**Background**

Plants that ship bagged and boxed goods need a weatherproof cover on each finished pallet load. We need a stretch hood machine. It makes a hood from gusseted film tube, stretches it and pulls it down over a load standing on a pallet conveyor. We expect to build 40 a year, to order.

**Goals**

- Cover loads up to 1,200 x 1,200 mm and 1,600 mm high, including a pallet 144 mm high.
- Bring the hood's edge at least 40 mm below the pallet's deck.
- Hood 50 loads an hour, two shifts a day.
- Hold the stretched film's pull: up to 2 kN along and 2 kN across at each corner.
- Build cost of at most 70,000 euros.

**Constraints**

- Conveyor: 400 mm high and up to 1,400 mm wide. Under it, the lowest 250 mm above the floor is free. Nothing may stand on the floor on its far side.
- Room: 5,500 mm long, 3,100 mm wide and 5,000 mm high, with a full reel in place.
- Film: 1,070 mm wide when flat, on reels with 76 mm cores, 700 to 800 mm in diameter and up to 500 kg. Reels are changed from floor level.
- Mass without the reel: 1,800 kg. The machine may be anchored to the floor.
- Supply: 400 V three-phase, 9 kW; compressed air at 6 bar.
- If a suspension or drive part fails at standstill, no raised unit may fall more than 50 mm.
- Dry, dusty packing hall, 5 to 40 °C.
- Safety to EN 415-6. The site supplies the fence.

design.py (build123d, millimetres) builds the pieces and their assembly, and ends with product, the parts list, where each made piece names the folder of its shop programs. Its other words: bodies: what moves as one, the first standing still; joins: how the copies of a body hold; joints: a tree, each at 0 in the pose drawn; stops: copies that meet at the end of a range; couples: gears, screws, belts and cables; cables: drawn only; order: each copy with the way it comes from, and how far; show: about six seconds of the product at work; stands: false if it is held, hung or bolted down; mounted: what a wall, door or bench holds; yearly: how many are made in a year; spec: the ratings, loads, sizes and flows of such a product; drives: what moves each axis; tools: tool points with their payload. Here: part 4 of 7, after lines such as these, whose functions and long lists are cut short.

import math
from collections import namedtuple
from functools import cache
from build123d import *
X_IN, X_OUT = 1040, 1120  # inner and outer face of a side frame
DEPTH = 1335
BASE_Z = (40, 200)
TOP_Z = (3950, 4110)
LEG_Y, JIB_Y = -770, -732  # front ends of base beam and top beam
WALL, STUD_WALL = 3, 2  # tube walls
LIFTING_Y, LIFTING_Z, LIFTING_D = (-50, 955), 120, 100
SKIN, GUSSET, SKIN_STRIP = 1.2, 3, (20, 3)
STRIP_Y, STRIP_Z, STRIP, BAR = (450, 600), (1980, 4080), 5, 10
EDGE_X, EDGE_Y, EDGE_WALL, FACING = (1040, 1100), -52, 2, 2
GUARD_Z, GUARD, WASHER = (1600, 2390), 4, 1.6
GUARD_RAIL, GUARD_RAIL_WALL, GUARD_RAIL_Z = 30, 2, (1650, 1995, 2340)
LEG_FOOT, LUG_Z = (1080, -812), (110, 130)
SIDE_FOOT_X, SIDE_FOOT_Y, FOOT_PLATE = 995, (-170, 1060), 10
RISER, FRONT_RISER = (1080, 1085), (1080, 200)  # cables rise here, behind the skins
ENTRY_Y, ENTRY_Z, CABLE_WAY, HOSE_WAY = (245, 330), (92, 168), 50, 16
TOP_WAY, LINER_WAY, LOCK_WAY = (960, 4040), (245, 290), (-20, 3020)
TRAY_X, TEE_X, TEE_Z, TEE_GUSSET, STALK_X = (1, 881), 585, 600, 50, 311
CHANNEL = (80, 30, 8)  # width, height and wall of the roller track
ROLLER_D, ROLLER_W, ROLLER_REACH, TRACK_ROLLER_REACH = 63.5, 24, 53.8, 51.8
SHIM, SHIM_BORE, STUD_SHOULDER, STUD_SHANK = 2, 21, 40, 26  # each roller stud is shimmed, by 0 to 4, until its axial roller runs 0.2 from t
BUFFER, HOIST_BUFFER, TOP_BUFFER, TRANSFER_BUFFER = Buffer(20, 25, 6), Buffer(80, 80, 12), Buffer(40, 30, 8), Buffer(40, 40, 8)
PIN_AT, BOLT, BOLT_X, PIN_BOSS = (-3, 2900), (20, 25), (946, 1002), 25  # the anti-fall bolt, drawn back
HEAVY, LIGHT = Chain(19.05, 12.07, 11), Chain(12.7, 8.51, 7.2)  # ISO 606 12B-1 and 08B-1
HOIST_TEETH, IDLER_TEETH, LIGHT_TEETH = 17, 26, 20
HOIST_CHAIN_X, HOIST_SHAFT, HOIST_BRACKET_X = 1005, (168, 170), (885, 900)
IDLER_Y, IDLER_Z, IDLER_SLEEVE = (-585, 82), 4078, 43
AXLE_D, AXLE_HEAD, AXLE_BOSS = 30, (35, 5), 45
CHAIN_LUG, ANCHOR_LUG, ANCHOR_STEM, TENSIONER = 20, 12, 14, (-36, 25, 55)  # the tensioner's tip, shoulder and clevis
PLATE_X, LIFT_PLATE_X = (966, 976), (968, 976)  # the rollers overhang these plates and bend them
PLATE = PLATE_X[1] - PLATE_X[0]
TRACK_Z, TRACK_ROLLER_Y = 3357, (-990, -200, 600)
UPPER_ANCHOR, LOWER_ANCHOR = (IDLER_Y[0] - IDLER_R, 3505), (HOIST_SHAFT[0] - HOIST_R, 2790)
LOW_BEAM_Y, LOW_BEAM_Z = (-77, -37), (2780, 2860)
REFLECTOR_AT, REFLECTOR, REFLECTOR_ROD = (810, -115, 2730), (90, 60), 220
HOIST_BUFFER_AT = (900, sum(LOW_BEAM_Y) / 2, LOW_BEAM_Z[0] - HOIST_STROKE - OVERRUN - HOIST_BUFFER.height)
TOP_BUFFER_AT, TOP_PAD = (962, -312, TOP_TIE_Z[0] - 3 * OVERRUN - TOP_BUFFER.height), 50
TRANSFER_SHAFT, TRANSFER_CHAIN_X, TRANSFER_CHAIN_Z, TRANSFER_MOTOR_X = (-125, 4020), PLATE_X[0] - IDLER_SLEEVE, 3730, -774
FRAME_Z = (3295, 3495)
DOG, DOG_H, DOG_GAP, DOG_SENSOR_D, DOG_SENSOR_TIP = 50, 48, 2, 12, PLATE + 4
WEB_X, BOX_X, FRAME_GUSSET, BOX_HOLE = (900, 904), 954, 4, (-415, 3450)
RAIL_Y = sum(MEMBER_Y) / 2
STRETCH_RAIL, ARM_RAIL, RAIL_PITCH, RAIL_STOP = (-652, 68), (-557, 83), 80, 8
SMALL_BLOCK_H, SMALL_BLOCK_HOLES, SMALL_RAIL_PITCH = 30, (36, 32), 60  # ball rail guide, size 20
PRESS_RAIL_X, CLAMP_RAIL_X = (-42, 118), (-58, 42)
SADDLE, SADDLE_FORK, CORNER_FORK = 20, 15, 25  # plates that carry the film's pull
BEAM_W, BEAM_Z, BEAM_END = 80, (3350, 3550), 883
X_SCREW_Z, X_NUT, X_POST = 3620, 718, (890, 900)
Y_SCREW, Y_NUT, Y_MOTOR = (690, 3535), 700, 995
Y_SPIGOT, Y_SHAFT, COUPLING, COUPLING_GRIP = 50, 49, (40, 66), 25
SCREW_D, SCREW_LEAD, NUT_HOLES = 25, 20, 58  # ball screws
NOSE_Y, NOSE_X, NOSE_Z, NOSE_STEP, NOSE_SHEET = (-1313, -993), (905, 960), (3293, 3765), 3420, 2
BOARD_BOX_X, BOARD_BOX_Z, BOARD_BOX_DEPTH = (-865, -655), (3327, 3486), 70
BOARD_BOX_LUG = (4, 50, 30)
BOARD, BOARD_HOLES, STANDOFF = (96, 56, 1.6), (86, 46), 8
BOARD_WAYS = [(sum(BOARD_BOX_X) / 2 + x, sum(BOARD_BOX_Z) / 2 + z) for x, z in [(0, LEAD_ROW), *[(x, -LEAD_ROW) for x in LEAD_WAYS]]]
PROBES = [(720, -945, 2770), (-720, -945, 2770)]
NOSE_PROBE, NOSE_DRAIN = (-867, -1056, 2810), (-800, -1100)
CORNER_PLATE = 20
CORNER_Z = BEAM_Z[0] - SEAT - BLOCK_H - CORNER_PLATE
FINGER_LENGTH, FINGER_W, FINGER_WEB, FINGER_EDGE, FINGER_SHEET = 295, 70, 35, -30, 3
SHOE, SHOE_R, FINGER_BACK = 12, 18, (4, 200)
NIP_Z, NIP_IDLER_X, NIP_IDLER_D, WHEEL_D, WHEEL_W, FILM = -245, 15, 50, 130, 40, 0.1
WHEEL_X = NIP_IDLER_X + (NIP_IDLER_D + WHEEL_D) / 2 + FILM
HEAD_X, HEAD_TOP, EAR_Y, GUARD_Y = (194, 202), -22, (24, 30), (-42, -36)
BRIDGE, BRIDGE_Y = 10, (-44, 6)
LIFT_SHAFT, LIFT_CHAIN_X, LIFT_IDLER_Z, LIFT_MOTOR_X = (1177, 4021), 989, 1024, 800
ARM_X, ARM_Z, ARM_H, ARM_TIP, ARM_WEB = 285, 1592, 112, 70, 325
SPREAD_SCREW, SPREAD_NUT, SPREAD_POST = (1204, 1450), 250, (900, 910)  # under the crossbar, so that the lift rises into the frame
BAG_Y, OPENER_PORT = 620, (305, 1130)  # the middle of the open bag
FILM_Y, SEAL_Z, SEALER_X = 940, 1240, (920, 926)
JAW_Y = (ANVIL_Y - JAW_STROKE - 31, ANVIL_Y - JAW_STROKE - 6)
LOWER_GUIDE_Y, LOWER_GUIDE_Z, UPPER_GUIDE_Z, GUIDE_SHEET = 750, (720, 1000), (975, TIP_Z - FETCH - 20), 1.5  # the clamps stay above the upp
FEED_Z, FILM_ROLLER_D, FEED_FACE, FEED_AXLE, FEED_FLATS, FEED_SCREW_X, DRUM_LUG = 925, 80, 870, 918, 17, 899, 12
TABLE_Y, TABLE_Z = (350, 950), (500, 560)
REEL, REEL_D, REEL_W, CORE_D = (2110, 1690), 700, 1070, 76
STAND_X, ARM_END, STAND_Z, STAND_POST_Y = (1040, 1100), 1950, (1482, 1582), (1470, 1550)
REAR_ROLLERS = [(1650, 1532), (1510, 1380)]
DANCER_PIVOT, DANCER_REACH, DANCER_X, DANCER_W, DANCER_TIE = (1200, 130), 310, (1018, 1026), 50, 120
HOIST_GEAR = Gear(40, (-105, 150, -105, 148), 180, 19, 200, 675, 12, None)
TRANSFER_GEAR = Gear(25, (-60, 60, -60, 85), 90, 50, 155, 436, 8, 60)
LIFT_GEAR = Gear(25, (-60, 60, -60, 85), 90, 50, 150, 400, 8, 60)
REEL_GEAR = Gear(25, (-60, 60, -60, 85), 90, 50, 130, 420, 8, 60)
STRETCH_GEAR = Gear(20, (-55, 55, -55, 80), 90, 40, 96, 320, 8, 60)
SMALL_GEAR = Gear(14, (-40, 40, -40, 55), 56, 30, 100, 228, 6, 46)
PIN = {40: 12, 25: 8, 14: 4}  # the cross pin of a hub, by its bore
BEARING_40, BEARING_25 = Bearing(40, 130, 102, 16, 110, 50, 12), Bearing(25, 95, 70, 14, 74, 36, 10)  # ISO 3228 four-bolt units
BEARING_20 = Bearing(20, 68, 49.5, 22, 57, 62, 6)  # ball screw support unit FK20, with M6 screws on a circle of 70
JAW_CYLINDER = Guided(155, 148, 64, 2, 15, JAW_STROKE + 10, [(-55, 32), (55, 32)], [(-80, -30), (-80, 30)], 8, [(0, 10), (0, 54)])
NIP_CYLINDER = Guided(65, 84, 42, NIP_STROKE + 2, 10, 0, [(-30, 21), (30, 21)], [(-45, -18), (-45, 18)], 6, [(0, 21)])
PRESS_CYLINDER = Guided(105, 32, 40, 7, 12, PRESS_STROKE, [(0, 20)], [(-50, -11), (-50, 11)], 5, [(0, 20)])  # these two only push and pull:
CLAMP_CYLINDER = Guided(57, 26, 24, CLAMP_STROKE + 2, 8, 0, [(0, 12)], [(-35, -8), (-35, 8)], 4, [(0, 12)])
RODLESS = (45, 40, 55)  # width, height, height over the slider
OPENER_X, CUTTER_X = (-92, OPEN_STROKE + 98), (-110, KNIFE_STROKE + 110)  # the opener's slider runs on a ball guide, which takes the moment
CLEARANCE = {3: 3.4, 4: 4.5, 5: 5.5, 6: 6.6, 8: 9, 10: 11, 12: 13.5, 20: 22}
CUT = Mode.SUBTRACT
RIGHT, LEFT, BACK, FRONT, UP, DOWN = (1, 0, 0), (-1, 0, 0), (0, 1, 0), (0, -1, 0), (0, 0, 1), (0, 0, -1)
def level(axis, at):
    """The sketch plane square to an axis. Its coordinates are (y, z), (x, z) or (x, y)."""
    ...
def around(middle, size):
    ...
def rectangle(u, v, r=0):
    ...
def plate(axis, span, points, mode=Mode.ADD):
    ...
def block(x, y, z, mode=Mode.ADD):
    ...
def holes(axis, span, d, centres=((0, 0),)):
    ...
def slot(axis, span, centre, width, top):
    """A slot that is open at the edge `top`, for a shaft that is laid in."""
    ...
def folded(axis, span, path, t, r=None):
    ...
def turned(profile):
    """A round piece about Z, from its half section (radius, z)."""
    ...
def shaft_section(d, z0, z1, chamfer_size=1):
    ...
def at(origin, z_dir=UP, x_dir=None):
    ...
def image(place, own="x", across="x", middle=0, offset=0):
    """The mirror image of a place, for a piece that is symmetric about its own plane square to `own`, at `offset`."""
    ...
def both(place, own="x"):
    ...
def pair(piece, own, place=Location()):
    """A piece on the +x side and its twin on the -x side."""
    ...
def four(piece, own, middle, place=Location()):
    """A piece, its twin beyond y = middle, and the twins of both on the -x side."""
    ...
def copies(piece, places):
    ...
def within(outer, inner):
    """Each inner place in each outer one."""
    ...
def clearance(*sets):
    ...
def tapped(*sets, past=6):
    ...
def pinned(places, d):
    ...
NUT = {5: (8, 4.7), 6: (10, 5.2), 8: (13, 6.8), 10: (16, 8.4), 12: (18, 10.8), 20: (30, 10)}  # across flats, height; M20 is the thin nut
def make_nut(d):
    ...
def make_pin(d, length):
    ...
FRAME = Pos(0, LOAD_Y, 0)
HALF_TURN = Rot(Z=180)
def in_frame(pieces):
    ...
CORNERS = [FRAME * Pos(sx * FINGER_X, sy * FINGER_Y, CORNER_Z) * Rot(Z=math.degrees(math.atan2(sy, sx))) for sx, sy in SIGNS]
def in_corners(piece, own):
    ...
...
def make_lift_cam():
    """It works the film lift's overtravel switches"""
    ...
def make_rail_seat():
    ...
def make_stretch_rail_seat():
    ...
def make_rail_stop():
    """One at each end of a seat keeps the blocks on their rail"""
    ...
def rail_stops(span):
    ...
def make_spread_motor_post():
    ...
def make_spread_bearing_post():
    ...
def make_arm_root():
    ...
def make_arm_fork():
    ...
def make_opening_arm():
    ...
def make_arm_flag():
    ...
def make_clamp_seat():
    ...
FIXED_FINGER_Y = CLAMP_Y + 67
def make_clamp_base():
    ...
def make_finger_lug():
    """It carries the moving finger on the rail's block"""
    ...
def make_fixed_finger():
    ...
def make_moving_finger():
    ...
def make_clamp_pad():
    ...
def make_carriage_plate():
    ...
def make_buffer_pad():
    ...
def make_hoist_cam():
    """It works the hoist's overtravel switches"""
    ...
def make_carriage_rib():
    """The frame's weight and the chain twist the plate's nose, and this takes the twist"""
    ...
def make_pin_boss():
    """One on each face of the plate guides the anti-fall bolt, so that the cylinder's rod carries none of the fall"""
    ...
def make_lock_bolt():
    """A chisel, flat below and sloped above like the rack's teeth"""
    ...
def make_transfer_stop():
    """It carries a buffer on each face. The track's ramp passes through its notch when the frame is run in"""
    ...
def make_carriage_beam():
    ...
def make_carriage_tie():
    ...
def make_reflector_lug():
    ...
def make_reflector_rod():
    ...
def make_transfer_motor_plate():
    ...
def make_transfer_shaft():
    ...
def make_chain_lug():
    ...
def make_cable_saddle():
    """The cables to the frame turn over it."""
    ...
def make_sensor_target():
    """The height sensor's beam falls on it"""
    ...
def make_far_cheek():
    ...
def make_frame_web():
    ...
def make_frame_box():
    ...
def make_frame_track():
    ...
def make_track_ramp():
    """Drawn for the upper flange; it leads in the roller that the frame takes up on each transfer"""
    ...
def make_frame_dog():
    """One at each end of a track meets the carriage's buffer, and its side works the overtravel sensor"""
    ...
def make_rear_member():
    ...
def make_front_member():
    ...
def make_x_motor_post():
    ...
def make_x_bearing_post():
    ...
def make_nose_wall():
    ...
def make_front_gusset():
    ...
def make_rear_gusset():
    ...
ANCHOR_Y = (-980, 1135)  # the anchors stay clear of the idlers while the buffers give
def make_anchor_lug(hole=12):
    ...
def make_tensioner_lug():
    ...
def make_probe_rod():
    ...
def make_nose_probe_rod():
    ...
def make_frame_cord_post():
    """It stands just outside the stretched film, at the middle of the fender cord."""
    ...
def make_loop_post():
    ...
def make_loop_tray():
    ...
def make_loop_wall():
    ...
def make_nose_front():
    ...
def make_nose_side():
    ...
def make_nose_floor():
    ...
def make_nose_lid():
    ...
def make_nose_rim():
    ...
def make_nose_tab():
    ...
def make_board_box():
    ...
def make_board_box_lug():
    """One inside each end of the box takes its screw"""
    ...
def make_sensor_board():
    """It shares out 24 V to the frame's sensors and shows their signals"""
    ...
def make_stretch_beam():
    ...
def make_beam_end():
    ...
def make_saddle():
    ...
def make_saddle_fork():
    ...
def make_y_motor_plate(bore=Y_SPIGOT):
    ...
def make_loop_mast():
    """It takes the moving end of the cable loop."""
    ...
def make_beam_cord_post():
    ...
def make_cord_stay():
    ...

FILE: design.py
# ================================================================ corners
def make_corner_plate():
    edge = [(-45, 35), (-30, 68), (-5, 92), (81, 54), (141, 6), (208, -4), (208, -36), (175, -82), (63, -82), (-14, -159), (-72, -101), (-45, -60)]
    with BuildPart() as p:
        plate("z", (0, CORNER_PLATE), edge)
        tapped(PRESS_SCREWS, PRESS_RAIL_SCREWS, past=CORNER_PLATE)
        with Locations(*CORNER_SCREWS.inside(*BLOCKS).inside(CORNERS[0].inverse() * FRAME * Y_RAILS[0]).places):
            CounterSinkHole(CLEARANCE[8] / 2, 1.12 * 8, CORNER_PLATE, 90)
    return p.part


def make_left_corner_plate():
    with BuildPart() as p:
        add(make_corner_plate())
        mirror(about=Plane.XZ, mode=Mode.REPLACE)
    return p.part


def make_corner_fork():
    (x, z), span, foot = Y_SCREW, (Y_NUT, Y_NUT + CORNER_FORK), CORNER_Z + CORNER_PLATE
    with BuildPart() as p:
        plate("y", span, [(x - 32, foot), (x + 45, foot), (x + 45, z + 20, 5), (x - 42, z + 20, 5), (x - 42, z - 40)])
        slot("y", span, Y_SCREW, SCREW_D + 3, z + 20)
        tapped(NUT_SCREWS.inside(Y_NUTS[0]), past=CORNER_FORK)
    return p.part


def make_finger():
    """The film is gathered on its flat web."""
    side = FINGER_W / 2
    with BuildPart() as p:
        folded("z", (-FINGER_LENGTH, 0), [(FINGER_EDGE, -side), (FINGER_WEB, -side), (FINGER_WEB, side), (FINGER_EDGE, side)], FINGER_SHEET)
        plate("x", (FINGER_WEB - FINGER_SHEET, FINGER_WEB), rectangle(around(0, WHEEL_W + 2), around(NIP_Z, 50), 3), CUT)
        clearance(NIP_SCREW)
    return p.part


def make_finger_back():
    """It closes the finger to a box where the film's pull bends it most"""
    with BuildPart() as p:
        block((FINGER_EDGE - FINGER_BACK[0], FINGER_EDGE), around(0, FINGER_W), (-FINGER_BACK[1], 0))
    return p.part


SHOE_SIDE = (FINGER_W - FINGER_SHEET) / 2
SHOE_PATH = [(x, y, -FINGER_LENGTH - SHOE / 2) for x, y in ((FINGER_EDGE, -SHOE_SIDE), (FINGER_WEB - FINGER_SHEET / 2, -SHOE_SIDE), (FINGER_WEB - FINGER_SHEET / 2, SHOE_SIDE), (FINGER_EDGE, SHOE_SIDE))]


def make_finger_shoe():
    """A round lip, over which the stretched film leaves the finger without being cut."""
    with BuildPart() as p:
        with BuildLine():
            FilletPolyline(*SHOE_PATH, radius=SHOE_R)
        with BuildSketch(level("x", FINGER_EDGE)):
            with Locations(SHOE_PATH[0][1:]):
                Circle(SHOE / 2)
        sweep()
    return p.part


def make_nip_axle():
    half = FINGER_W / 2 - FINGER_SHEET
    with BuildPart() as p:
        turned([(4.5, -half), (6.5, -half), (6.95, 0.5 - half), (6.95, half - 0.5), (6.5, half), (4.5, half)])
    return p.part


def make_nip_idler():
    """Its hubs keep it in the middle of the finger."""
    r, half = NIP_IDLER_D / 2, FINGER_W / 2 - FINGER_SHEET - 0.5
    with BuildPart() as p:
        turned([(7, -half), (9, -half), (9, -20), (r - 1, -20), (r, -19), (r, 19), (r - 1, 20), (9, 20), (9, half), (7, half)])
    return p.part


def make_carrier_head():
    with BuildPart() as p:
        plate("x", HEAD_X, [(-80, -6, 4), (BRIDGE_Y[0], -6, 4), (BRIDGE_Y[0], HEAD_TOP), (EAR_Y[1] + 4, HEAD_TOP, 4), (EAR_Y[1] + 4, -92, 4), (GUARD_Y[0] - 4, -92, 4), (-80, -42, 4)])
        clearance(HEAD_SCREWS)
    return p.part


def make_carrier_bridge():
    """It carries the head on the rail's block"""
    with BuildPart() as p:
        block((PRESS_RAIL.position.X - 27, HEAD_X[0]), BRIDGE_Y, (-SMALL_BLOCK_H - BRIDGE, -SMALL_BLOCK_H))
        clearance(BRIDGE_SCREWS)
    return p.part


def ear():
    """The outer sweep of both ears, from the head round to the wheel."""
    return [(HEAD_X[1], -85), (HEAD_X[1], HEAD_TOP - 2), (HEAD_X[1] + 66, -50, 70), (HEAD_X[1] + 66, -190, 90), (WHEEL_X + 85, NIP_Z - 10, 20)]


def make_motor_ear():
    with BuildPart() as p:
        plate("y", EAR_Y, [*ear(), (WHEEL_X + 85, NIP_Z - 48, 6), (WHEEL_X - 42, NIP_Z - 48, 30), (WHEEL_X - 42, NIP_Z + 40, 20), (WHEEL_X + 70, NIP_Z + 40, 10), (HEAD_X[1] + 10, -150, 40)])
        holes("y", EAR_Y, 18, [(WHEEL_X, NIP_Z)])
        clearance(WHEEL_MOTOR_SCREWS)
    return p.part


def make_guard_ear():
    with BuildPart() as p:
        plate("y", GUARD_Y, [*ear(), (WHEEL_X + 85, NIP_Z - 48, 6), (WHEEL_X + 55, NIP_Z - 48, 6), (WHEEL_X + 55, NIP_Z + 45, 40), (WHEEL_X + 10, NIP_Z + 65, 10), (WHEEL_X + 25, -110, 30), (HEAD_X[1], -100)])
    return p.part


def make_wheel_hub():
    bore, half = SMALL_GEAR.bore / 2, WHEEL_W / 2
    with BuildPart() as p:
        turned([(bore, -half - 14), (14, -half - 14), (15, -half - 13), (15, -half), (48, -half), (49, 1 - half), (49, half - 1), (48, half), (bore, half)])
        pinned([WHEEL_PIN], PIN[SMALL_GEAR.bore])
    return p.part


def make_wheel_shaft():
    with BuildPart() as p:
        turned(shaft_section(SMALL_GEAR.bore, -WHEEL_W / 2 - 14, EAR_Y[1] + SMALL_GEAR.width + 24))
        pinned([WHEEL_PIN], PIN[SMALL_GEAR.bore])
    return p.part


# ================================================================ the mirrored pieces of the near side
def mirrored(piece):
    with BuildPart() as p:
        add(piece)
        mirror(about=Plane.YZ, mode=Mode.REPLACE)
    return p.part


def make_near_front_post():
    return mirrored(make_front_post())


def make_near_rear_post():
    return mirrored(make_rear_post())


def make_near_front_stud():
    return mirrored(make_front_stud())


def make_near_rear_stud():
    return mirrored(make_rear_stud())


def make_near_middle_rung():
    return mirrored(make_middle_rung())


def make_near_upper_rung():
    return mirrored(make_upper_rung())


def make_near_top_beam():
    return mirrored(make_top_beam())


def make_near_recess():
    return mirrored(make_recess())


def make_near_cheek():
    return mirrored(make_far_cheek())


def make_near_frame_box():
    return mirrored(make_frame_box())


def make_near_pallet_sensor():
    return mirrored(make_pallet_sensor())


if __name__ == "__main__":
    HERE, ACROSS = Location(), Pos(-2 * X_OUT - SKIN, 0, 0)
    FEET = [Pos(sx * SIDE_FOOT_X, y, 0) * Rot(Z=90 - 90 * sx) for sx in (1, -1) for y in SIDE_FOOT_Y]
    LEG_FEET = both(Pos(*LEG_FOOT, 0))
    SIDE_FEET = [Pos(0, y, 0) for y in SIDE_FOOT_Y]
    HOIST_ANCHORS = [*both(at((HOIST_CHAIN_X, *UPPER_ANCHOR))), *both(at((HOIST_CHAIN_X, *LOWER_ANCHOR), DOWN))]
    FRONT_ANCHORS = both(FRAME * at((TRANSFER_CHAIN_X, ANCHOR_Y[0] + ANCHOR_LUG / 2, TRANSFER_CHAIN_Z), BACK))
    REAR_ANCHORS = both(FRAME * at((TRANSFER_CHAIN_X, ANCHOR_Y[1] - ANCHOR_LUG / 2, TRANSFER_CHAIN_Z), FRONT))
    ROLLER_NUT, IDLER_NUT, X_SCREW = Pos(0, 0, -SHIM - 18), Pos(0, 0, IDLER_SLEEVE + 8), at((0, -RAIL_Y, X_SCREW_Z), RIGHT, FRONT)
    CARRIAGE_ROLLER_NUT, TRANSFER_IDLER_NUT = Pos(0, 0, -SHIM - PLATE - NUT[20][1]), Pos(0, 0, IDLER_SLEEVE + PLATE)
    Y_SCREWS = both(at((Y_SCREW[0], 0, Y_SCREW[1]), FRONT, UP), "y")
    FRAME_RAILS, BEAM_RAILS = within([FRAME], X_RAILS), within([FRAME], Y_RAILS)
    GUARD_RAILS = [Pos(0, 0, z - GUARD_RAIL_Z[0]) for z in GUARD_RAIL_Z]
    FEED_AXLES = [at((0, *p), RIGHT, BACK) for p in FEED_ROLLERS]
    COLUMN_GRIPS = [(REAR_SKIN_SCREWS, SKIN), (MAIN_SKIN_SCREWS, SKIN), (HATCH_SCREWS, SKIN), (LINER_SCREWS, SKIN), (GUSSET_SCREWS, GUSSET), (STRIP_SCREWS, STRIP), (BAR_SCREWS, BAR),
                    (FACING_SCREWS, FACING), (EDGE_SCREWS, FACING + EDGE_WALL), (EDGE_BRACKET_SCREWS, FACING + 3), (GUARD_RAIL_SCREWS, GUARD_RAIL_WALL)]
    COLUMN_NUTS = [p for s, grip in COLUMN_GRIPS for p in s.under(grip)]
    BOX_NUTS = [*BASE_BOX_SCREWS.under(BOX_LUG), *TOP_BOX_SCREWS.under(BOX_LUG), *VALVE_BOX_SCREWS.under(BOX_LUG + SKIN)]
    GROMMETS = [at((*RISER, BASE_Z[1])), at((*FRONT_RISER, BASE_Z[1])), at((*RISER, TOP_Z[0]), DOWN), at((X_IN, *TOP_WAY), LEFT)]
    assembly = Compound(children=[
        HERE * make_rear_tie(),  # Rear tie
        *pair(make_tie_plate(), "x", Pos(0, LIFTING_Y[1], 0)),  # Tie plate
        *pair(make_sealer_cheek(), "x"),  # Sealer cheek
        HERE * make_jaw_beam(),  # Jaw beam
        HERE * make_anvil_beam(),  # Anvil beam
        *pair(make_jaw_seat(), "x"),  # Jaw seat
        *pair(make_knife_seat(), "x"),  # Knife seat
        *pair(make_drum_lug(), "y"),  # Drum lug
        *pair(make_table_arm(), "x"),  # Table arm
        *copies(make_table_bar(), [Pos(0, TABLE_Y[0] + 5, 0), Pos(0, TABLE_Y[0] + 310, 0)]),  # Table bar
        *copies(make_table_sheet(), [Pos(0, TABLE_Y[0] + 110, 0), Pos(0, TABLE_Y[0] + 375, 0)]),  # Table sheet
        *copies(make_rivet_nut(6), TRAY_REAR_SCREWS.under(SKIN)),  # Rivet nut
        *pair(make_bag_tray(), "x"),  # Bag tray
        *TRAY_REAR_SCREWS.copies(),  # Tray screw
        HERE * make_heater_bar(),  # Heater bar
        *ANVIL_SCREWS.copies(),  # Heater bar screw
        HERE * make_heater_band(),  # Heater band
        *BAND_SCREWS.copies(),  # Heater band screw
        CUTTER * make_rodless_barrel(CUTTER_X),  # Knife cylinder
        CUTTER * make_rodless_slider(),  # Knife slider
        *CUTTER_SCREWS.copies(),  # Knife cylinder screw
        CUTTER * Pos(0, 0, RODLESS[2]) * make_blade(),  # Blade
        *BLADE_SCREWS.copies(),  # Blade screw
        HERE * make_seal_jaw(),  # Seal jaw
        *copies(make_guided_body(JAW_CYLINDER), JAW_CYLINDERS),  # Jaw cylinder
        *copies(make_guided_yoke(JAW_CYLINDER, 8), JAW_CYLINDERS),  # Jaw yoke
        *JAW_SCREWS.copies(),  # Seal jaw screw
        Pos(0, JAW_Y[1], SEAL_Z) * make_seal_strip(),  # Seal strip
        *JAW_CYLINDER_SCREWS.copies(),  # Jaw cylinder screw
        *pair(make_gusset_plough(), "y"),  # Gusset plough
        *PLOUGH_SCREWS.both().copies(),  # Plough screw
        HERE * make_lower_film_guide(),  # Lower film guide
        *copies(make_upper_film_guide(), [HERE, Pos(0, 2 * FILM_Y, 0) * HALF_TURN]),  # Upper film guide

        *GUIDE_SCREWS.both().copies(),  # Film guide screw
        *copies(make_nut(5), GUIDE_SCREWS.both().under(SEALER_X[1] - SEALER_X[0] + GUIDE_SHEET + NUT[5][1])),  # Film guide nut
        FEED_AXLES[0] * make_feed_axle(8),  # Feed motor axle
        FEED_AXLES[0] * make_film_roller_shell(FEED_FACE),  # Feed motor drum
        FEED_AXLES[1] * make_feed_axle(CLEARANCE[8]),  # Nip roller axle
        FEED_AXLES[1] * make_film_roller_shell(FEED_FACE),  # Nip roller
        *copies(make_guided_body(NIP_CYLINDER), NIP_CYLINDERS),  # Nip cylinder
        *copies(make_guided_yoke(NIP_CYLINDER, 8), NIP_CYLINDERS),  # Nip yoke
        *NIP_CYLINDER_SCREWS.copies(),  # Nip cylinder screw
        *FEED_ROLLER_SCREWS.both().copies(),  # Feed roller screw
        HERE * make_front_tie(),  # Front tie
        *pair(make_tie_plate(), "x", Pos(0, LIFTING_Y[0], 0)),  # Tie plate
        HERE * make_hoist_motor_plate(),  # Hoist motor plate
        *pair(make_hoist_bearing_plate(), "x"),  # Hoist bearing plate
        HERE * make_box_shelf(),  # Box shelf
        *pair(make_buffer_post(), "x"),  # Buffer post
        *copies(make_buffer_cap(), both(Pos(*HOIST_BUFFER_AT))),  # Buffer cap
        *copies(make_buffer(HOIST_BUFFER), both(Pos(*HOIST_BUFFER_AT))),  # Hoist buffer
        HERE * make_tee_post(),  # Tee post
        *copies(make_tee_gusset(), [at((TEE_X + way * 25, -15, TEE_Z - 30), UP, (way, 0, 0)) for way in (1, -1)]),  # Tee gusset
        HERE * make_tee_bar(),  # Tee bar
        Pos(STALK_X, -15, TEE_Z) * make_sensor_stalk(),  # Sensor stalk
        *copies(make_rivet_nut(6), TRAY_SCREWS.under(SKIN)),  # Rivet nut
        *TRAY_SCREWS.copies(),  # Tray screw
        HOIST_MOTOR * make_gear_case(HOIST_GEAR),  # Hoist motor
        HOIST_MOTOR * make_gear_output(HOIST_GEAR),  # Hoist output
        *HOIST_FOOT_SCREWS.inside(HOIST_MOTOR).copies(),  # Hoist motor screw
        HERE * make_hoist_shaft(),  # Hoist shaft
        *copies(make_bearing_housing(BEARING_40), HOIST_BEARINGS),  # Hoist bearing
        *copies(make_bearing_ring(BEARING_40), HOIST_BEARINGS),  # Hoist bearing ring
        *HOIST_BEARING_SCREWS.copies(),  # Hoist bearing screw
        *collar_screw(BEARING_40).inside(*HOIST_BEARINGS).copies(),  # Set screw
        *copies(make_sprocket(HEAVY, HOIST_TEETH, HOIST_GEAR, 26), HOIST_SPROCKETS),  # Hoist sprocket
        *copies(make_pin(12, 56), HOIST_PINS),  # Hoist pin
        HOIST_BOX_AT * make_box(HOIST_BOX),  # Hoist terminal box
        *HOIST_BOX_SCREWS.copies(),  # Short box screw
        at((STALK_X, -15, TEE_Z + 215), DOWN, BACK) * make_photocell(),  # Photocell
        HERE * make_far_base_channel(),  # Far base channel
        image(HERE, "z", offset=LIFTING_Z) * make_base_channel(),  # Base channel
        *pair(make_base_web(), "x"),  # Base web
        *pair(make_base_cap(), "x"),  # Base cap
        *pair(make_leg_plate(), "x"),  # Leg plate
        *pair(make_leg_lug(), "x"),  # Leg lug
        *pair(make_foot_bracket(), "z", SIDE_FEET[0]),  # Foot bracket
        *pair(make_foot_bracket(), "z", SIDE_FEET[1]),  # Foot bracket
        *pair(make_foot_rib(), "y", SIDE_FEET[0]),  # Foot rib
        *four(make_foot_rib(), "y", SIDE_FOOT_Y[1], SIDE_FEET[1]),  # Foot rib
        *pair(make_dancer_bracket(), "x"),  # Dancer bracket
        HERE * make_front_post(),  # Front post
        HERE * make_rear_post(),  # Rear post
        HERE * make_front_stud(),  # Front stud
        HERE * make_rear_stud(),  # Rear stud
        HERE * make_middle_rung(),  # Middle rung
        HERE * make_upper_rung(),  # Upper rung
        HERE * make_far_top_beam(),  # Far top beam
        HERE * make_near_front_post(),  # Near front post
        HERE * make_near_rear_post(),  # Near rear post
        HERE * make_near_front_stud(),  # Near front stud
        HERE * make_near_rear_stud(),  # Near rear stud
        HERE * make_near_middle_rung(),  # Near middle rung
        HERE * make_near_upper_rung(),  # Near upper rung
        HERE * make_near_top_beam(),  # Near top beam
        *pair(make_rung(), "y"),  # Rung
        *copies(make_axle_boss(), HOIST_IDLERS),  # Axle boss
        *pair(make_top_cap(), "x", Pos(0, JIB_Y - 3, 0)),  # Top cap
        *pair(make_top_cap(), "x", Pos(0, DEPTH, 0)),  # Top cap
        *pair(make_hoist_guide(), "y"),  # Hoist guide
        *pair(make_lift_guide(), "y"),  # Lift guide
        *copies(make_stop_plate(), LIFT_STOPS),  # Stop plate
        *pair(make_safety_rack(), "y"),  # Safety rack
        *pair(make_idler_plate(), "x"),  # Idler plate
        *pair(make_reel_arm(), "z"),  # Reel arm
        *pair(make_reel_arm_cap(), "x"),  # Reel arm cap
        *pair(make_reel_tie(), "x"),  # Reel tie
        *pair(make_reel_post(), "y"),  # Reel post
        *pair(make_reel_brace(), "x", BRACE_AT),  # Reel brace
        *pair(make_reel_stub(), "x"),  # Reel stub
        *pair(make_reel_shelf(), "z"),  # Reel shelf
        *pair(make_spindle_housing(), "x"),  # Spindle housing
        *pair(make_housing_cap(), "x"),  # Housing cap
        HERE * make_torque_plate(),  # Torque plate
        BASE_EARTH * make_earth_stud(),  # Earth stud
        *copies(make_rivet_nut(6), BOX_NUTS),  # Rivet nut
        *copies(make_rivet_nut(6), [*COLUMN_NUTS, *map(image, COLUMN_NUTS)]),  # Rivet nut
        *copies(make_rivet_nut(6), HEIGHT_SENSOR_SCREWS.under(BOX_LUG)),  # Rivet nut
        *LOW_TIE_SCREWS.both().copies(),  # Low tie screw
        *copies(make_foot_stem(130), within(FEET, [Pos(0, 0, 130)])),  # Foot stem
        *copies(make_nut(20), within(FEET, [Pos(0, 0, BASE_Z[0] - NUT[20][1])]) + within(LEG_FEET, [Pos(0, 0, LUG_Z[0] - NUT[20][1])])),  # Jack nut
        *copies(make_nut(20), within(FEET, [Pos(0, 0, FOOT_PLATE)])),  # Foot nut
        *copies(make_floor_plate(), FEET),  # Floor plate
        *copies(make_nut(20), within(FEET, [Pos(0, 0, BASE_Z[0] + 20)])),  # Foot nut
        *copies(make_foot_stem(160), within(LEG_FEET, [Pos(0, 0, 160)])),  # Leg stem
        *copies(make_nut(20), within(LEG_FEET, [Pos(0, 0, FOOT_PLATE)])),  # Foot nut
        *copies(make_foot_pad(), LEG_FEET),  # Foot pad
        *copies(make_nut(20), within(LEG_FEET, [Pos(0, 0, LUG_Z[1])])),  # Foot nut
        *copies(make_buffer(), LIFT_STOPS),  # Buffer
        *copies(make_grommet(CABLE_WAY), GROMMETS),  # Cable grommet
        HERE * make_cable_entry(),  # Cable entry
        *pair(make_column_liner(), "x"),  # Column liner
        *LINER_SCREWS.both().copies(),  # Liner screw
        *copies(make_grommet(CABLE_WAY), both(at((X_IN - SKIN, *LINER_WAY), LEFT))),  # Cable grommet
        *pair(make_cam_strip(), "x"),  # Cam strip
        *STRIP_SCREWS.both().copies(),  # Cam strip screw
        *pair(make_switch_bar(), "x"),  # Switch bar
        *BAR_SCREWS.both().copies(),  # Switch bar screw
        *copies(make_limit_switch(), SWITCHES),  # Limit switch
        *SWITCH_SCREWS.inside(*SWITCHES).copies(),  # Limit switch screw
        HERE * make_crossbar(),  # Crossbar
        *pair(make_lift_plate(), "x"),  # Lift plate
        *copies(make_rail_seat(), ARM_RAILS),  # Rail seat
        *copies(make_rail_stop(), within(ARM_RAILS, rail_stops(ARM_RAIL))),  # Rail stop
        HERE * make_lift_cam(),  # Lift cam
        HERE * make_spread_motor_post(),  # Spread motor post
        HERE * make_spread_bearing_post(),  # Spread bearing post
        LIFT_EARTH * make_earth_stud(),  # Earth stud
        *copies(make_rivet_nut(6), LIFT_BOX_SCREWS.under(BOX_LUG)),  # Rivet nut
        *copies(make_roller_stud(), LIFT_ROLLERS),  # Roller stud
        *copies(make_roller_ring(), LIFT_ROLLERS),  # Roller
        *copies(make_roller_shim(), LIFT_ROLLERS),  # Roller shim
        *copies(make_nut(20), within(LIFT_ROLLERS, [ROLLER_NUT])),  # Roller nut
        LIFT_BOX_AT * make_box(SMALL_BOX),  # Junction box
        *LIFT_BOX_SCREWS.copies(),  # Box screw
        *pair(make_chain_clamp(), "z"),  # Chain clamp
        *pair(make_chain_comb(), "x"),  # Chain comb
        *CHAIN_CLAMP_SCREWS.both().copies(),  # Chain clamp screw
        *copies(make_rail(ARM_RAIL), ARM_RAILS),  # Rail
        *copies(make_rail_block(), ARM_RAILS),  # Rail block
        *rail_screws(ARM_RAIL).inside(*ARM_RAILS).copies(),  # Rail screw
        *pair(make_arm_root(), "y"),  # Arm root
        *pair(make_arm_fork(), "x"),  # Arm fork
        *pair(make_opening_arm(), "z"),  # Opening arm
        *pair(make_arm_flag(), "y"),  # Arm flag
        *pair(make_clamp_seat(), "x"),  # Clamp seat
        *ROOT_SCREWS.inside(*ARM_RAILS).copies(),  # Arm screw
        *copies(make_grommet(HOSE_WAY), both(at((*OPENER_PORT, ARM_Z - ARM_H / 2), DOWN))),  # Hose grommet
        at((0, *SPREAD_SCREW), RIGHT, FRONT) * make_ball_screw((-760, 760), -SPREAD_POST[0] + 2, SPREAD_POST[0] - 2, SMALL_GEAR),  # Spread screw
        *copies(make_ball_nut(), SPREAD_NUTS),  # Spread nut
        SPREAD_BEARING * make_bearing_housing(BEARING_20),  # Screw bearing
        SPREAD_BEARING * make_bearing_ring(BEARING_20),  # Screw bearing ring
        *collar_screw(BEARING_20).inside(SPREAD_BEARING).copies(),  # Set screw
        SPREAD_MOTOR * make_left_gear_case(),  # Spread motor
        SPREAD_MOTOR * make_gear_output(SMALL_GEAR),  # Spread output
        *SPREAD_MOTOR_SCREWS.copies(),  # Spread motor screw
        *SCREW_BEARING_SCREWS.inside(SPREAD_BEARING).copies(),  # Screw bearing screw
        *NUT_SCREWS.inside(*SPREAD_NUTS).copies(),  # Ball nut screw
        *copies(make_rodless_barrel(OPENER_X), OPENERS),  # Opener cylinder
        *copies(make_rodless_slider(), OPENERS),  # Opener slider
        *OPENER_SCREWS.copies(),  # Opener screw
        *copies(make_nut(6), OPENER_SCREWS.under(RODLESS[1] + 4 + NUT[6][1])),  # Opener nut
        *four(make_clamp_base(), "x", BAG_Y),  # Clamp base
        *four(make_fixed_finger(), "y", BAG_Y),  # Fixed finger
        *four(make_clamp_pad(), "y", BAG_Y, Pos(0, FIXED_FINGER_Y - 2, 0)),  # Clamp pad
        *copies(make_guided_body(CLAMP_CYLINDER), CLAMPS),  # Clamp cylinder
        *copies(make_guided_yoke(CLAMP_CYLINDER, 5), CLAMPS),  # Clamp yoke
        *four(make_moving_finger(), "y", BAG_Y),  # Moving finger
        *CLAMP_FINGER_SCREWS.copies(),  # Finger screw
        *four(make_clamp_pad(), "y", BAG_Y, Pos(0, FIXED_FINGER_Y - 4, 0)),  # Clamp pad
        *CLAMP_SCREWS.copies(),  # Clamp screw
        *copies(make_small_rail(CLAMP_RAIL_X), CLAMP_RAILS),  # Clamp rail
        *copies(make_small_block(), CLAMP_RAILS),  # Clamp block
        *CLAMP_RAIL_SCREWS.copies(),  # Small rail screw
        *four(make_finger_lug(), "x", BAG_Y),  # Finger lug
        *LUG_SCREWS.copies(),  # Finger lug screw
        *CLAMP_BASE_SCREWS.copies(),  # Clamp base screw
        *copies(make_idler_sleeve(12.2, IDLER_SLEEVE), LIFT_IDLERS),  # Light idler sleeve
        *copies(make_idler_wheel(LIGHT, LIGHT_TEETH), LIFT_IDLERS),  # Light idler
        *IDLER_SCREW.inside(*LIFT_IDLERS).copies(),  # Idler screw
        *copies(make_nut(12), within(LIFT_IDLERS, [IDLER_NUT])),  # Chain nut
        HERE * make_top_rear_tie(),  # Top rear tie
        *pair(make_top_rear_plate(), "x"),  # Top rear plate
        *copies(make_lift_motor_plate(), LIFT_SHIFTS),  # Lift motor plate
        *copies(make_stop_plate(), TOP_STOPS),  # Stop plate
        *copies(make_buffer(), TOP_STOPS),  # Buffer
        *copies(make_gear_case(LIFT_GEAR, 1), within(LIFT_SHIFTS, [LIFT_MOTOR])),  # Lift motor
        *copies(make_gear_output(LIFT_GEAR), within(LIFT_SHIFTS, [LIFT_MOTOR])),  # Lift output
        *LIFT_MOTOR_SCREWS.copies(),  # Gearbox screw
        HERE * make_lift_shaft(),  # Lift shaft
        *copies(make_sprocket(LIGHT, LIGHT_TEETH, LIFT_GEAR, 22), LIFT_SPROCKETS),  # Light sprocket
        *copies(make_pin(8, 40), LIFT_PINS),  # Shaft pin
        *copies(make_bearing_housing(BEARING_25), LIFT_BEARINGS),  # Shaft bearing
        *copies(make_bearing_ring(BEARING_25), LIFT_BEARINGS),  # Shaft bearing ring
        *collar_screw(BEARING_25).inside(*LIFT_BEARINGS).copies(),  # Set screw
        *REAR_TIE_SCREWS.both().copies(),  # Rear tie screw
        *LIFT_BEARING_SCREWS.copies(),  # Lift bearing screw
        *copies(make_nut(10), LIFT_BEARING_SCREWS.under(BEARING_25.flange + WALL + NUT[10][1])),  # Bearing nut
        *copies(make_lift_chain(), both(Pos(LIFT_CHAIN_X, LIFT_SHAFT[0], (LIFT_SHAFT[1] + LIFT_IDLER_Z) / 2))),  # Lift chain
        HERE * make_carriage_beam(),  # Carriage beam
        *pair(make_carriage_plate(), "x"),  # Carriage plate
        HERE * make_carriage_tie(),  # Carriage tie
        HERE * make_reflector_lug(),  # Reflector lug
        Pos(*REFLECTOR_AT[:2], LOW_BEAM_Z[0] + 8 - REFLECTOR_ROD) * make_reflector_rod(),  # Reflector rod
        Pos(*REFLECTOR_AT) * make_reflector(),  # Reflector
        HERE * make_transfer_motor_plate(),  # Transfer motor plate
        *pair(make_chain_lug(), "z", Pos(0, *UPPER_ANCHOR)),  # Chain lug
        *pair(make_chain_lug(), "z", Pos(0, LOWER_ANCHOR[0], LOWER_ANCHOR[1] + CHAIN_LUG)),  # Chain lug
        *pair(make_carriage_rib(), "x"),  # Carriage rib
        *pair(make_pin_boss(), "x"),  # Pin boss
        *pair(make_pin_boss(), "x", Pos(PLATE_X[1] - PLATE_X[0] + PIN_BOSS, 0, 0)),  # Pin boss
        *copies(make_buffer_pad(), both(Pos(*TOP_BUFFER_AT))),  # Buffer pad
        *copies(make_buffer(TOP_BUFFER), both(Pos(*TOP_BUFFER_AT))),  # Top buffer
        HERE * make_hoist_cam(),  # Hoist cam
        *pair(make_cable_saddle(), "x"),  # Cable saddle
        *pair(make_sensor_target(), "y"),  # Sensor target
        CARRIAGE_EARTH * make_earth_stud(),  # Earth stud
        *pair(make_transfer_stop(), "y"),  # Transfer stop
        *copies(make_buffer(TRANSFER_BUFFER), TRANSFER_BUFFERS),  # Transfer buffer
        *copies(make_nut(12), HOIST_ANCHORS),  # Chain nut
        *copies(make_chain_tensioner(), HOIST_ANCHORS),  # Chain tensioner
        *copies(make_nut(12), within(HOIST_ANCHORS, [Pos(0, 0, -CHAIN_LUG - NUT[12][1])])),  # Chain nut
        *copies(make_roller_stud(), HOIST_ROLLERS),  # Roller stud
        *copies(make_roller_ring(), HOIST_ROLLERS),  # Roller
        *copies(make_roller_stud(TRACK_ROLLER_REACH), TRACK_ROLLERS),  # Track roller stud
        *copies(make_roller_ring(TRACK_ROLLER_REACH), TRACK_ROLLERS),  # Track roller
        *copies(make_roller_shim(), HOIST_ROLLERS + TRACK_ROLLERS),  # Roller shim
        *copies(make_nut(20), within(HOIST_ROLLERS + TRACK_ROLLERS, [CARRIAGE_ROLLER_NUT])),  # Roller nut
        CARRIAGE_BOX_AT * make_box(CARRIAGE_BOX),  # Carriage terminal box
        *copies(make_dog_sensor(), DOG_SENSOR_PLACES),  # Transfer sensor
        *copies(make_sensor_nut(), within(DOG_SENSOR_PLACES, [Pos(0, 0, -DOG_SENSOR_TIP)])),  # Sensor nut
        at((PLATE_X[1], *LOCK_WAY), RIGHT) * make_grommet(HOSE_WAY),  # Hose grommet
        *CARRIAGE_BOX_SCREWS.copies(),  # Short box screw
        *copies(make_lock_cylinder(), LOCKS),  # Lock cylinder
        *copies(make_lock_pin(), LOCKS),  # Lock pin
        *pair(make_lock_bolt(), "y"),  # Lock bolt
        *LOCK_SCREWS.inside(*LOCKS).copies(),  # Lock screw
        TRANSFER_MOTOR * make_gear_case(TRANSFER_GEAR),  # Transfer motor
        TRANSFER_MOTOR * make_gear_output(TRANSFER_GEAR),  # Transfer output
        HERE * make_transfer_shaft(),  # Transfer shaft
        *copies(make_sprocket(LIGHT, LIGHT_TEETH, TRANSFER_GEAR, 22), TRANSFER_SPROCKETS),  # Light sprocket
        *copies(make_pin(8, 40), TRANSFER_PINS),  # Shaft pin
        *TRANSFER_MOTOR_SCREWS.copies(),  # Gearbox screw

        *copies(make_bearing_housing(BEARING_25), TRANSFER_BEARINGS),  # Shaft bearing
        *copies(make_bearing_ring(BEARING_25), TRANSFER_BEARINGS),  # Shaft bearing ring
        *collar_screw(BEARING_25).inside(*TRANSFER_BEARINGS).copies(),  # Set screw
        *TRANSFER_BEARING_SCREWS.copies(),  # Transfer bearing screw
        *copies(make_nut(10), TRANSFER_BEARING_SCREWS.under(BEARING_25.flange + PLATE_X[1] - PLATE_X[0] + NUT[10][1])),  # Bearing nut
        HERE * make_top_tie(),  # Top tie
        *pair(make_top_tie_plate(), "x"),  # Top tie plate
        HERE * make_top_tie_lip(),  # Top tie lip
        *TOP_TIE_SCREWS.both().copies(),  # Top tie screw
        *copies(make_idler_sleeve(AXLE_D, X_IN - HOIST_CHAIN_X, 40), HOIST_IDLERS),  # Hoist idler sleeve
        *copies(make_idler_wheel(HEAVY, IDLER_TEETH, 40), HOIST_IDLERS),  # Hoist idler
        *copies(make_idler_axle(), HOIST_IDLERS),  # Idler axle
        *copies(make_axle_washer(), within(HOIST_IDLERS, [Pos(0, 0, -13)])),  # Idler washer
        *copies(make_nut(20), within(HOIST_IDLERS, [Pos(0, 0, -13 - NUT[20][1])])),  # Idler nut
        *copies(make_height_sensor(), HEIGHT_SENSORS),  # Height sensor
        *HEIGHT_SENSOR_SCREWS.copies(),  # Box screw
        FRAME * make_front_member(),  # Front member
        *in_frame(pair(make_frame_web(), "x")),  # Frame web
        FRAME * make_rear_member(),  # Rear member
        *in_frame(pair(make_frame_track(), "y")),  # Frame track
        *TRACK_SCREWS.both().inside(FRAME).copies(),  # Track screw
        *copies(make_nut(6), TRACK_SCREWS.both().inside(FRAME).under(CHANNEL[2] + WEB_X[1] - WEB_X[0] + NUT[6][1])),  # Track nut
        *in_frame(four(make_track_ramp(), "x", 0)),  # Track ramp
        *in_frame(four(make_track_ramp(), "x", 0, image(HERE, "x", "z", TRACK_Z, WEB_X[1] + 12.5))),  # Track ramp
        FRAME * make_frame_box(),  # Frame box
        FRAME * make_near_frame_box(),  # Near frame box
        *copies(make_stretch_rail_seat(), FRAME_RAILS),  # Stretch rail seat
        *copies(make_rail_stop(), within(FRAME_RAILS, rail_stops(STRETCH_RAIL))),  # Rail stop
        *copies(make_x_motor_post(), X_ENDS),  # X motor post
        *copies(make_x_bearing_post(), X_ENDS),  # X bearing post
        *copies(make_frame_cord_post(), X_ENDS),  # Frame cord post
        *copies(make_probe_rod(), [FRAME * Pos(x, y, z + 30) for x, y, z in PROBES]),  # Probe rod
        *copies(make_rivet_nut(6), within([FRAME], NOSE_SCREWS.under(NOSE_SHEET) + NOSE_WALL_SCREWS.under(3))),  # Rivet nut
        *copies(make_rivet_nut(8), within([FRAME], FRONT_GUSSET_SCREWS.both().under(FRAME_GUSSET) + REAR_GUSSET_SCREWS.both().under(FRAME_GUSSET))),  # Large rivet nut
        *copies(make_rail(STRETCH_RAIL), FRAME_RAILS),  # Stretch rail
        *copies(make_rail_block(), within(FRAME_RAILS, BLOCKS)),  # Stretch block
        *rail_screws(STRETCH_RAIL).inside(*FRAME_RAILS).copies(),  # Rail screw
        *in_frame(pair(make_stretch_beam(), "x")),  # Stretch beam
        *in_frame(four(make_beam_end(), "y", 0)),  # Beam end
        *in_frame(four(make_saddle(), "z", 0)),  # Saddle
        *in_frame(four(make_saddle_fork(), "x", 0)),  # Saddle fork
        *copies(make_stretch_rail_seat(), BEAM_RAILS),  # Stretch rail seat
        *copies(make_rail_stop(), within(BEAM_RAILS, rail_stops(STRETCH_RAIL))),  # Rail stop
        *in_frame(pair(make_y_motor_plate(), "y")),  # Y motor plate
        *in_frame(pair(make_loop_mast(), "y")),  # Loop mast
        *in_frame(pair(make_beam_cord_post(), "x")),  # Beam cord post
        *in_frame(pair(make_cord_stay(), "y")),  # Cord stay
        *copies(make_rail(STRETCH_RAIL), BEAM_RAILS),  # Stretch rail
        *copies(make_rail_block(), within(BEAM_RAILS, BLOCKS)),  # Stretch block
        *rail_screws(STRETCH_RAIL).inside(*BEAM_RAILS).copies(),  # Rail screw
        *copies(make_corner_plate(), CORNERS[::3]),  # Corner plate
        *copies(make_left_corner_plate(), CORNERS[1:3]),  # Left corner plate
        *in_frame(four(make_corner_fork(), "y", 0)),  # Corner fork
        *copies(make_finger(), CORNERS),  # Finger
        *copies(make_finger_back(), CORNERS),  # Finger back
        *copies(make_finger_shoe(), CORNERS),  # Finger shoe
        *CORNER_SCREWS.inside(*within(BEAM_RAILS, BLOCKS)).copies(),  # Corner screw
        *copies(make_nip_axle(), within(CORNERS, [NIP_IDLER])),  # Nip axle
        *copies(make_nip_idler(), within(CORNERS, [NIP_IDLER])),  # Nip idler
        *NIP_SCREW.inside(*CORNERS).copies(),  # Nip screw
        *copies(make_nut(8), within(CORNERS, [NIP_IDLER * Pos(0, 0, -FINGER_W / 2 - NUT[8][1])])),  # Nip nut
        *copies(make_guided_body(PRESS_CYLINDER), PRESSES),  # Press cylinder
        *copies(make_guided_yoke(PRESS_CYLINDER, 6), PRESSES),  # Press yoke
        *PRESS_SCREWS.cornered().copies(),  # Press screw
        *copies(make_small_rail(PRESS_RAIL_X), PRESS_RAILS),  # Press rail
        *copies(make_small_block(), PRESS_RAILS),  # Press block
        *PRESS_RAIL_SCREWS.cornered().copies(),  # Small rail screw
        *in_corners(make_carrier_bridge(), "z"),  # Carrier bridge
        *BRIDGE_SCREWS.cornered().copies(),  # Bridge screw
        *in_corners(make_carrier_head(), "x"),  # Carrier head
        *in_corners(make_motor_ear(), "y"),  # Motor ear
        *in_corners(make_guard_ear(), "y"),  # Guard ear
        *copies(make_gear_case(SMALL_GEAR, 1), WHEEL_MOTORS[::3]),  # Right wheel motor
        *copies(make_gear_output(SMALL_GEAR), WHEEL_MOTORS[::3]),  # Wheel output
        *copies(make_left_gear_case(), WHEEL_MOTORS[1:3]),  # Left wheel motor
        *copies(make_gear_output(SMALL_GEAR), WHEEL_MOTORS[1:3]),  # Wheel output
        *WHEEL_MOTOR_SCREWS.cornered().copies(),  # Wheel motor screw
        *copies(make_wheel_hub(), WHEELS),  # Wheel hub
        *copies(make_tyre(), WHEELS),  # Tyre
        *copies(make_wheel_shaft(), WHEELS),  # Wheel shaft
        *copies(make_pin(4, 30), within(WHEELS, [WHEEL_PIN])),  # Small pin
        *HEAD_SCREWS.cornered().copies(),  # Carrier screw
        *copies(make_ball_screw((-815, 815), 2 - BEAM_END, Y_MOTOR - Y_SHAFT - COUPLING[1] + 2 * COUPLING_GRIP, STRETCH_GEAR), within([FRAME], Y_SCREWS)),  # Y screw
        *copies(make_ball_nut(), within([FRAME], Y_NUTS)),  # Y nut
        *copies(make_bearing_housing(BEARING_20), within([FRAME], Y_BEARINGS)),  # Screw bearing
        *copies(make_bearing_ring(BEARING_20), within([FRAME], Y_BEARINGS)),  # Screw bearing ring
        *collar_screw(BEARING_20).inside(*within([FRAME], Y_BEARINGS)).copies(),  # Set screw
        *SCREW_BEARING_SCREWS.inside(*within([FRAME], Y_BEARINGS)).copies(),  # Screw bearing screw
        *NUT_SCREWS.inside(*within([FRAME], Y_NUTS)).copies(),  # Ball nut screw
        *SADDLE_SCREWS.inside(*within(FRAME_RAILS, BLOCKS)).copies(),  # Saddle screw
        *copies(make_servo_case(), within([FRAME], Y_MOTORS)),  # Y motor
        *copies(make_servo_output(), within([FRAME], Y_MOTORS)),  # Y output
        *Y_MOTOR_SCREWS.inside(*within([FRAME], Y_MOTORS)).copies(),  # Y motor screw
        *copies(make_coupling(), within([FRAME], within(Y_MOTORS, [Pos(0, 0, COUPLING_GRIP - Y_SHAFT)]))),  # Y coupling
        *copies(make_ball_screw((-820, 770), 2 - X_POST[0], X_POST[0] - 2, STRETCH_GEAR), within(X_ENDS, [X_SCREW])),  # X screw
        *copies(make_ball_nut(), within([FRAME], X_NUTS)),  # X nut
        *copies(make_bearing_housing(BEARING_20), within(X_ENDS, [X_BEARING])),  # Screw bearing
        *copies(make_bearing_ring(BEARING_20), within(X_ENDS, [X_BEARING])),  # Screw bearing ring
        *collar_screw(BEARING_20).inside(*within(X_ENDS, [X_BEARING])).copies(),  # Set screw
        *copies(make_gear_case(STRETCH_GEAR), within(X_ENDS, [X_MOTOR])),  # X motor
        *copies(make_gear_output(STRETCH_GEAR), within(X_ENDS, [X_MOTOR])),  # X output
        *X_MOTOR_SCREWS.inside(*X_ENDS).copies(),  # Gearbox screw
        *SCREW_BEARING_SCREWS.inside(*within(X_ENDS, [X_BEARING])).copies(),  # Screw bearing screw
        *NUT_SCREWS.inside(*within([FRAME], X_NUTS)).copies(),  # Ball nut screw
        FRAME * make_nose_wall(),  # Nose wall
        *in_frame(pair(make_loop_post(), "x")),  # Loop post
        FRAME_EARTH * make_earth_stud(),  # Earth stud
        *copies(make_rivet_nut(6), within([FRAME], LOOP_SCREWS.both().under(3) + FRAME_BOX_SCREWS.under(BOX_LUG))),  # Rivet nut
        *NOSE_WALL_SCREWS.inside(FRAME).copies(),  # Nose screw
        *in_frame(pair(make_front_gusset(), "x")),  # Front gusset
        *in_frame(pair(make_anchor_lug(), "y", Pos(0, ANCHOR_Y[0], 0))),  # Anchor lug
        *in_frame(pair(make_rear_gusset(), "x")),  # Rear gusset
        *in_frame(pair(make_tensioner_lug(), "y", Pos(0, ANCHOR_Y[1], 0))),  # Tensioner lug
        *FRONT_GUSSET_SCREWS.both().inside(FRAME).copies(),  # Frame gusset screw
        *REAR_GUSSET_SCREWS.both().inside(FRAME).copies(),  # Frame gusset screw
        *copies(make_chain_anchor(), FRONT_ANCHORS),  # Chain anchor
        *copies(make_nut(12), REAR_ANCHORS),  # Chain nut
        *copies(make_chain_tensioner(), REAR_ANCHORS),  # Chain tensioner
        *copies(make_nut(12), within(REAR_ANCHORS, [Pos(0, 0, -ANCHOR_LUG - NUT[12][1])])),  # Chain nut
        *copies(make_photocell(), [FRAME * at((x, y, z + 30), UP, (-x, 0, 0)) for x, y, z in PROBES]),  # Photocell
        FRAME * FRAME_BOX_AT * make_box(FRAME_BOX),  # Frame terminal box
        *FRAME_BOX_SCREWS.inside(FRAME).copies(),  # Box screw
        FRAME * make_nose_front(),  # Nose front
        FRAME * make_nose_floor(),  # Nose floor
        *in_frame(pair(make_nose_side(), "y")),  # Nose side
        *in_frame(pair(make_nose_tab(), "y")),  # Nose tab
        FRAME * make_nose_rim(),  # Nose rim
        FRAME * make_nose_lid(),  # Nose lid
        FRAME * Pos(*NOSE_PROBE[:2], NOSE_PROBE[2] + 30) * make_nose_probe_rod(),  # Nose probe rod
        *copies(make_standoff(), within([FRAME], within(BOARD_SCREWS.places, [Pos(0, 0, -BOARD[2] - STANDOFF)]))),  # Standoff
        *copies(make_grommet(HOSE_WAY), [FRAME * at((x, NOSE_Y[0], z), FRONT) for x, z in BOARD_WAYS]),  # Hose grommet
        FRAME * Pos(*NOSE_DRAIN, FRAME_Z[0]) * make_grommet(CABLE_WAY),  # Cable grommet
        *NOSE_SCREWS.inside(FRAME).copies(),  # Nose screw
        *NOSE_TAB_SCREWS.both().inside(FRAME).copies(),  # Nose tab screw
        FRAME * at((*NOSE_PROBE[:2], NOSE_PROBE[2] + 30), UP, BACK) * make_photocell(),  # Photocell
        FRAME * BOARD_AT * make_sensor_board(),  # Sensor board
        *BOARD_SCREWS.inside(FRAME).copies(),  # Board screw
        *copies(make_board_box_lug(), [FRAME, FRAME * Pos(BOARD_BOX_X[1] - BOARD_BOX_X[0] - 2 * SKIN - BOARD_BOX_LUG[0], 0, 0)]),  # Board box lug
        FRAME * make_board_box(),  # Board box
        *BOARD_BOX_SCREWS.inside(FRAME).copies(),  # Board box screw
        *in_frame(pair(make_loop_tray(), "z")),  # Loop tray
        *in_frame(pair(make_loop_wall(), "z")),  # Loop wall
        *LOOP_SCREWS.both().inside(FRAME).copies(),  # Loop screw
        *in_frame(four(make_frame_dog(), "y", 0)),  # Frame dog
        *DOG_SCREWS.both().inside(FRAME).copies(),  # Dog screw
        *copies(make_idler_sleeve(12.2, IDLER_SLEEVE), TRANSFER_IDLERS),  # Light idler sleeve
        *copies(make_idler_wheel(LIGHT, LIGHT_TEETH), TRANSFER_IDLERS),  # Light idler
        *IDLER_SCREW.inside(*TRANSFER_IDLERS).copies(),  # Idler screw
        *copies(make_nut(12), within(TRANSFER_IDLERS, [TRANSFER_IDLER_NUT])),  # Chain nut
        *copies(make_film_roller_axle(STAND_X[0]), [at((0, *p), RIGHT) for p in REAR_ROLLERS]),  # Film roller axle
        *copies(make_film_roller_shell(STAND_X[0] - 12), [at((0, *p), RIGHT) for p in REAR_ROLLERS]),  # Film roller
        *REAR_ROLLER_SCREWS.both().copies(),  # Film roller screw
        *pair(make_dancer_arm(), "x"),  # Dancer arm
        HERE * make_dancer_tie(),  # Dancer tie
        *copies(make_dancer_bush(), DANCER_PIVOTS),  # Dancer bush
        at((0, *DANCER_ROLLER), RIGHT) * make_film_roller_axle(DANCER_X[0]),  # Dancer roller axle
        at((0, *DANCER_ROLLER), RIGHT) * make_film_roller_shell(DANCER_X[0] - 12),  # Dancer roller
        *DANCER_SCREWS.both().copies(),  # Film roller screw
        TILT_SENSOR_AT * make_box(TILT_SENSOR),  # Dancer sensor
        *TILT_SENSOR_SCREWS.copies(),  # Short box screw
        *copies(make_pivot_screw(), DANCER_PIVOTS),  # Dancer pivot
        *DANCER_STOPS.both().copies(),  # Dancer stop
        *copies(make_guard_rail(), GUARD_RAILS),  # Guard rail
        *copies(make_rivet_nut(6), GUARD_SCREWS.under(GUARD + WASHER)),  # Rivet nut
        *GUARD_RAIL_SCREWS.both().copies(),  # Guard rail screw
        HERE * make_rear_guard(),  # Rear guard
        *copies(make_washer(), GUARD_SCREWS.under(WASHER)),  # Guard washer
        *GUARD_SCREWS.copies(),  # Guard screw
        *copies(make_bearing_housing(BEARING_25), REEL_BEARINGS),  # Shaft bearing
        *copies(make_bearing_ring(BEARING_25), REEL_BEARINGS),  # Shaft bearing ring
        *REEL_BEARING_SCREWS.copies(),  # Reel bearing screw
        REEL_MOTOR * make_gear_case(REEL_GEAR),  # Reel motor
        REEL_MOTOR * make_gear_output(REEL_GEAR),  # Reel output
        *REEL_MOTOR_SCREWS.copies(),  # Gearbox screw
        *LIFT_MOTOR_SCREWS.inside(LIFT_SHIFTS[1]).copies(),  # Gearbox screw
        HERE * make_near_spindle(),  # Near spindle
        HERE * make_far_spindle(),  # Far spindle
        *collar_screw(BEARING_25).inside(*REEL_BEARINGS).copies(),  # Set screw
        *copies(make_chuck(), CHUCKS),  # Chuck
        *copies(make_chuck_ring(), CHUCKS),  # Chuck ring
        *copies(make_handwheel_hub(), HANDWHEELS),  # Handwheel hub
        *copies(make_handwheel(), HANDWHEELS),  # Handwheel
        *copies(make_pin(8, 40), REEL_PINS),  # Shaft pin
        Pos(0, *REEL) * make_mandrel(),  # Mandrel
        Pos(0, *REEL) * make_film_reel(),  # Film reel
        *pair(make_rear_skin(), "x"),  # Rear skin
        *REAR_SKIN_SCREWS.both().copies(),  # Skin screw
        HERE * make_far_skin(),  # Far skin
        HERE * make_far_bulge(),  # Far bulge
        HERE * make_recess(),  # Recess
        ACROSS * make_near_skin(),  # Near skin
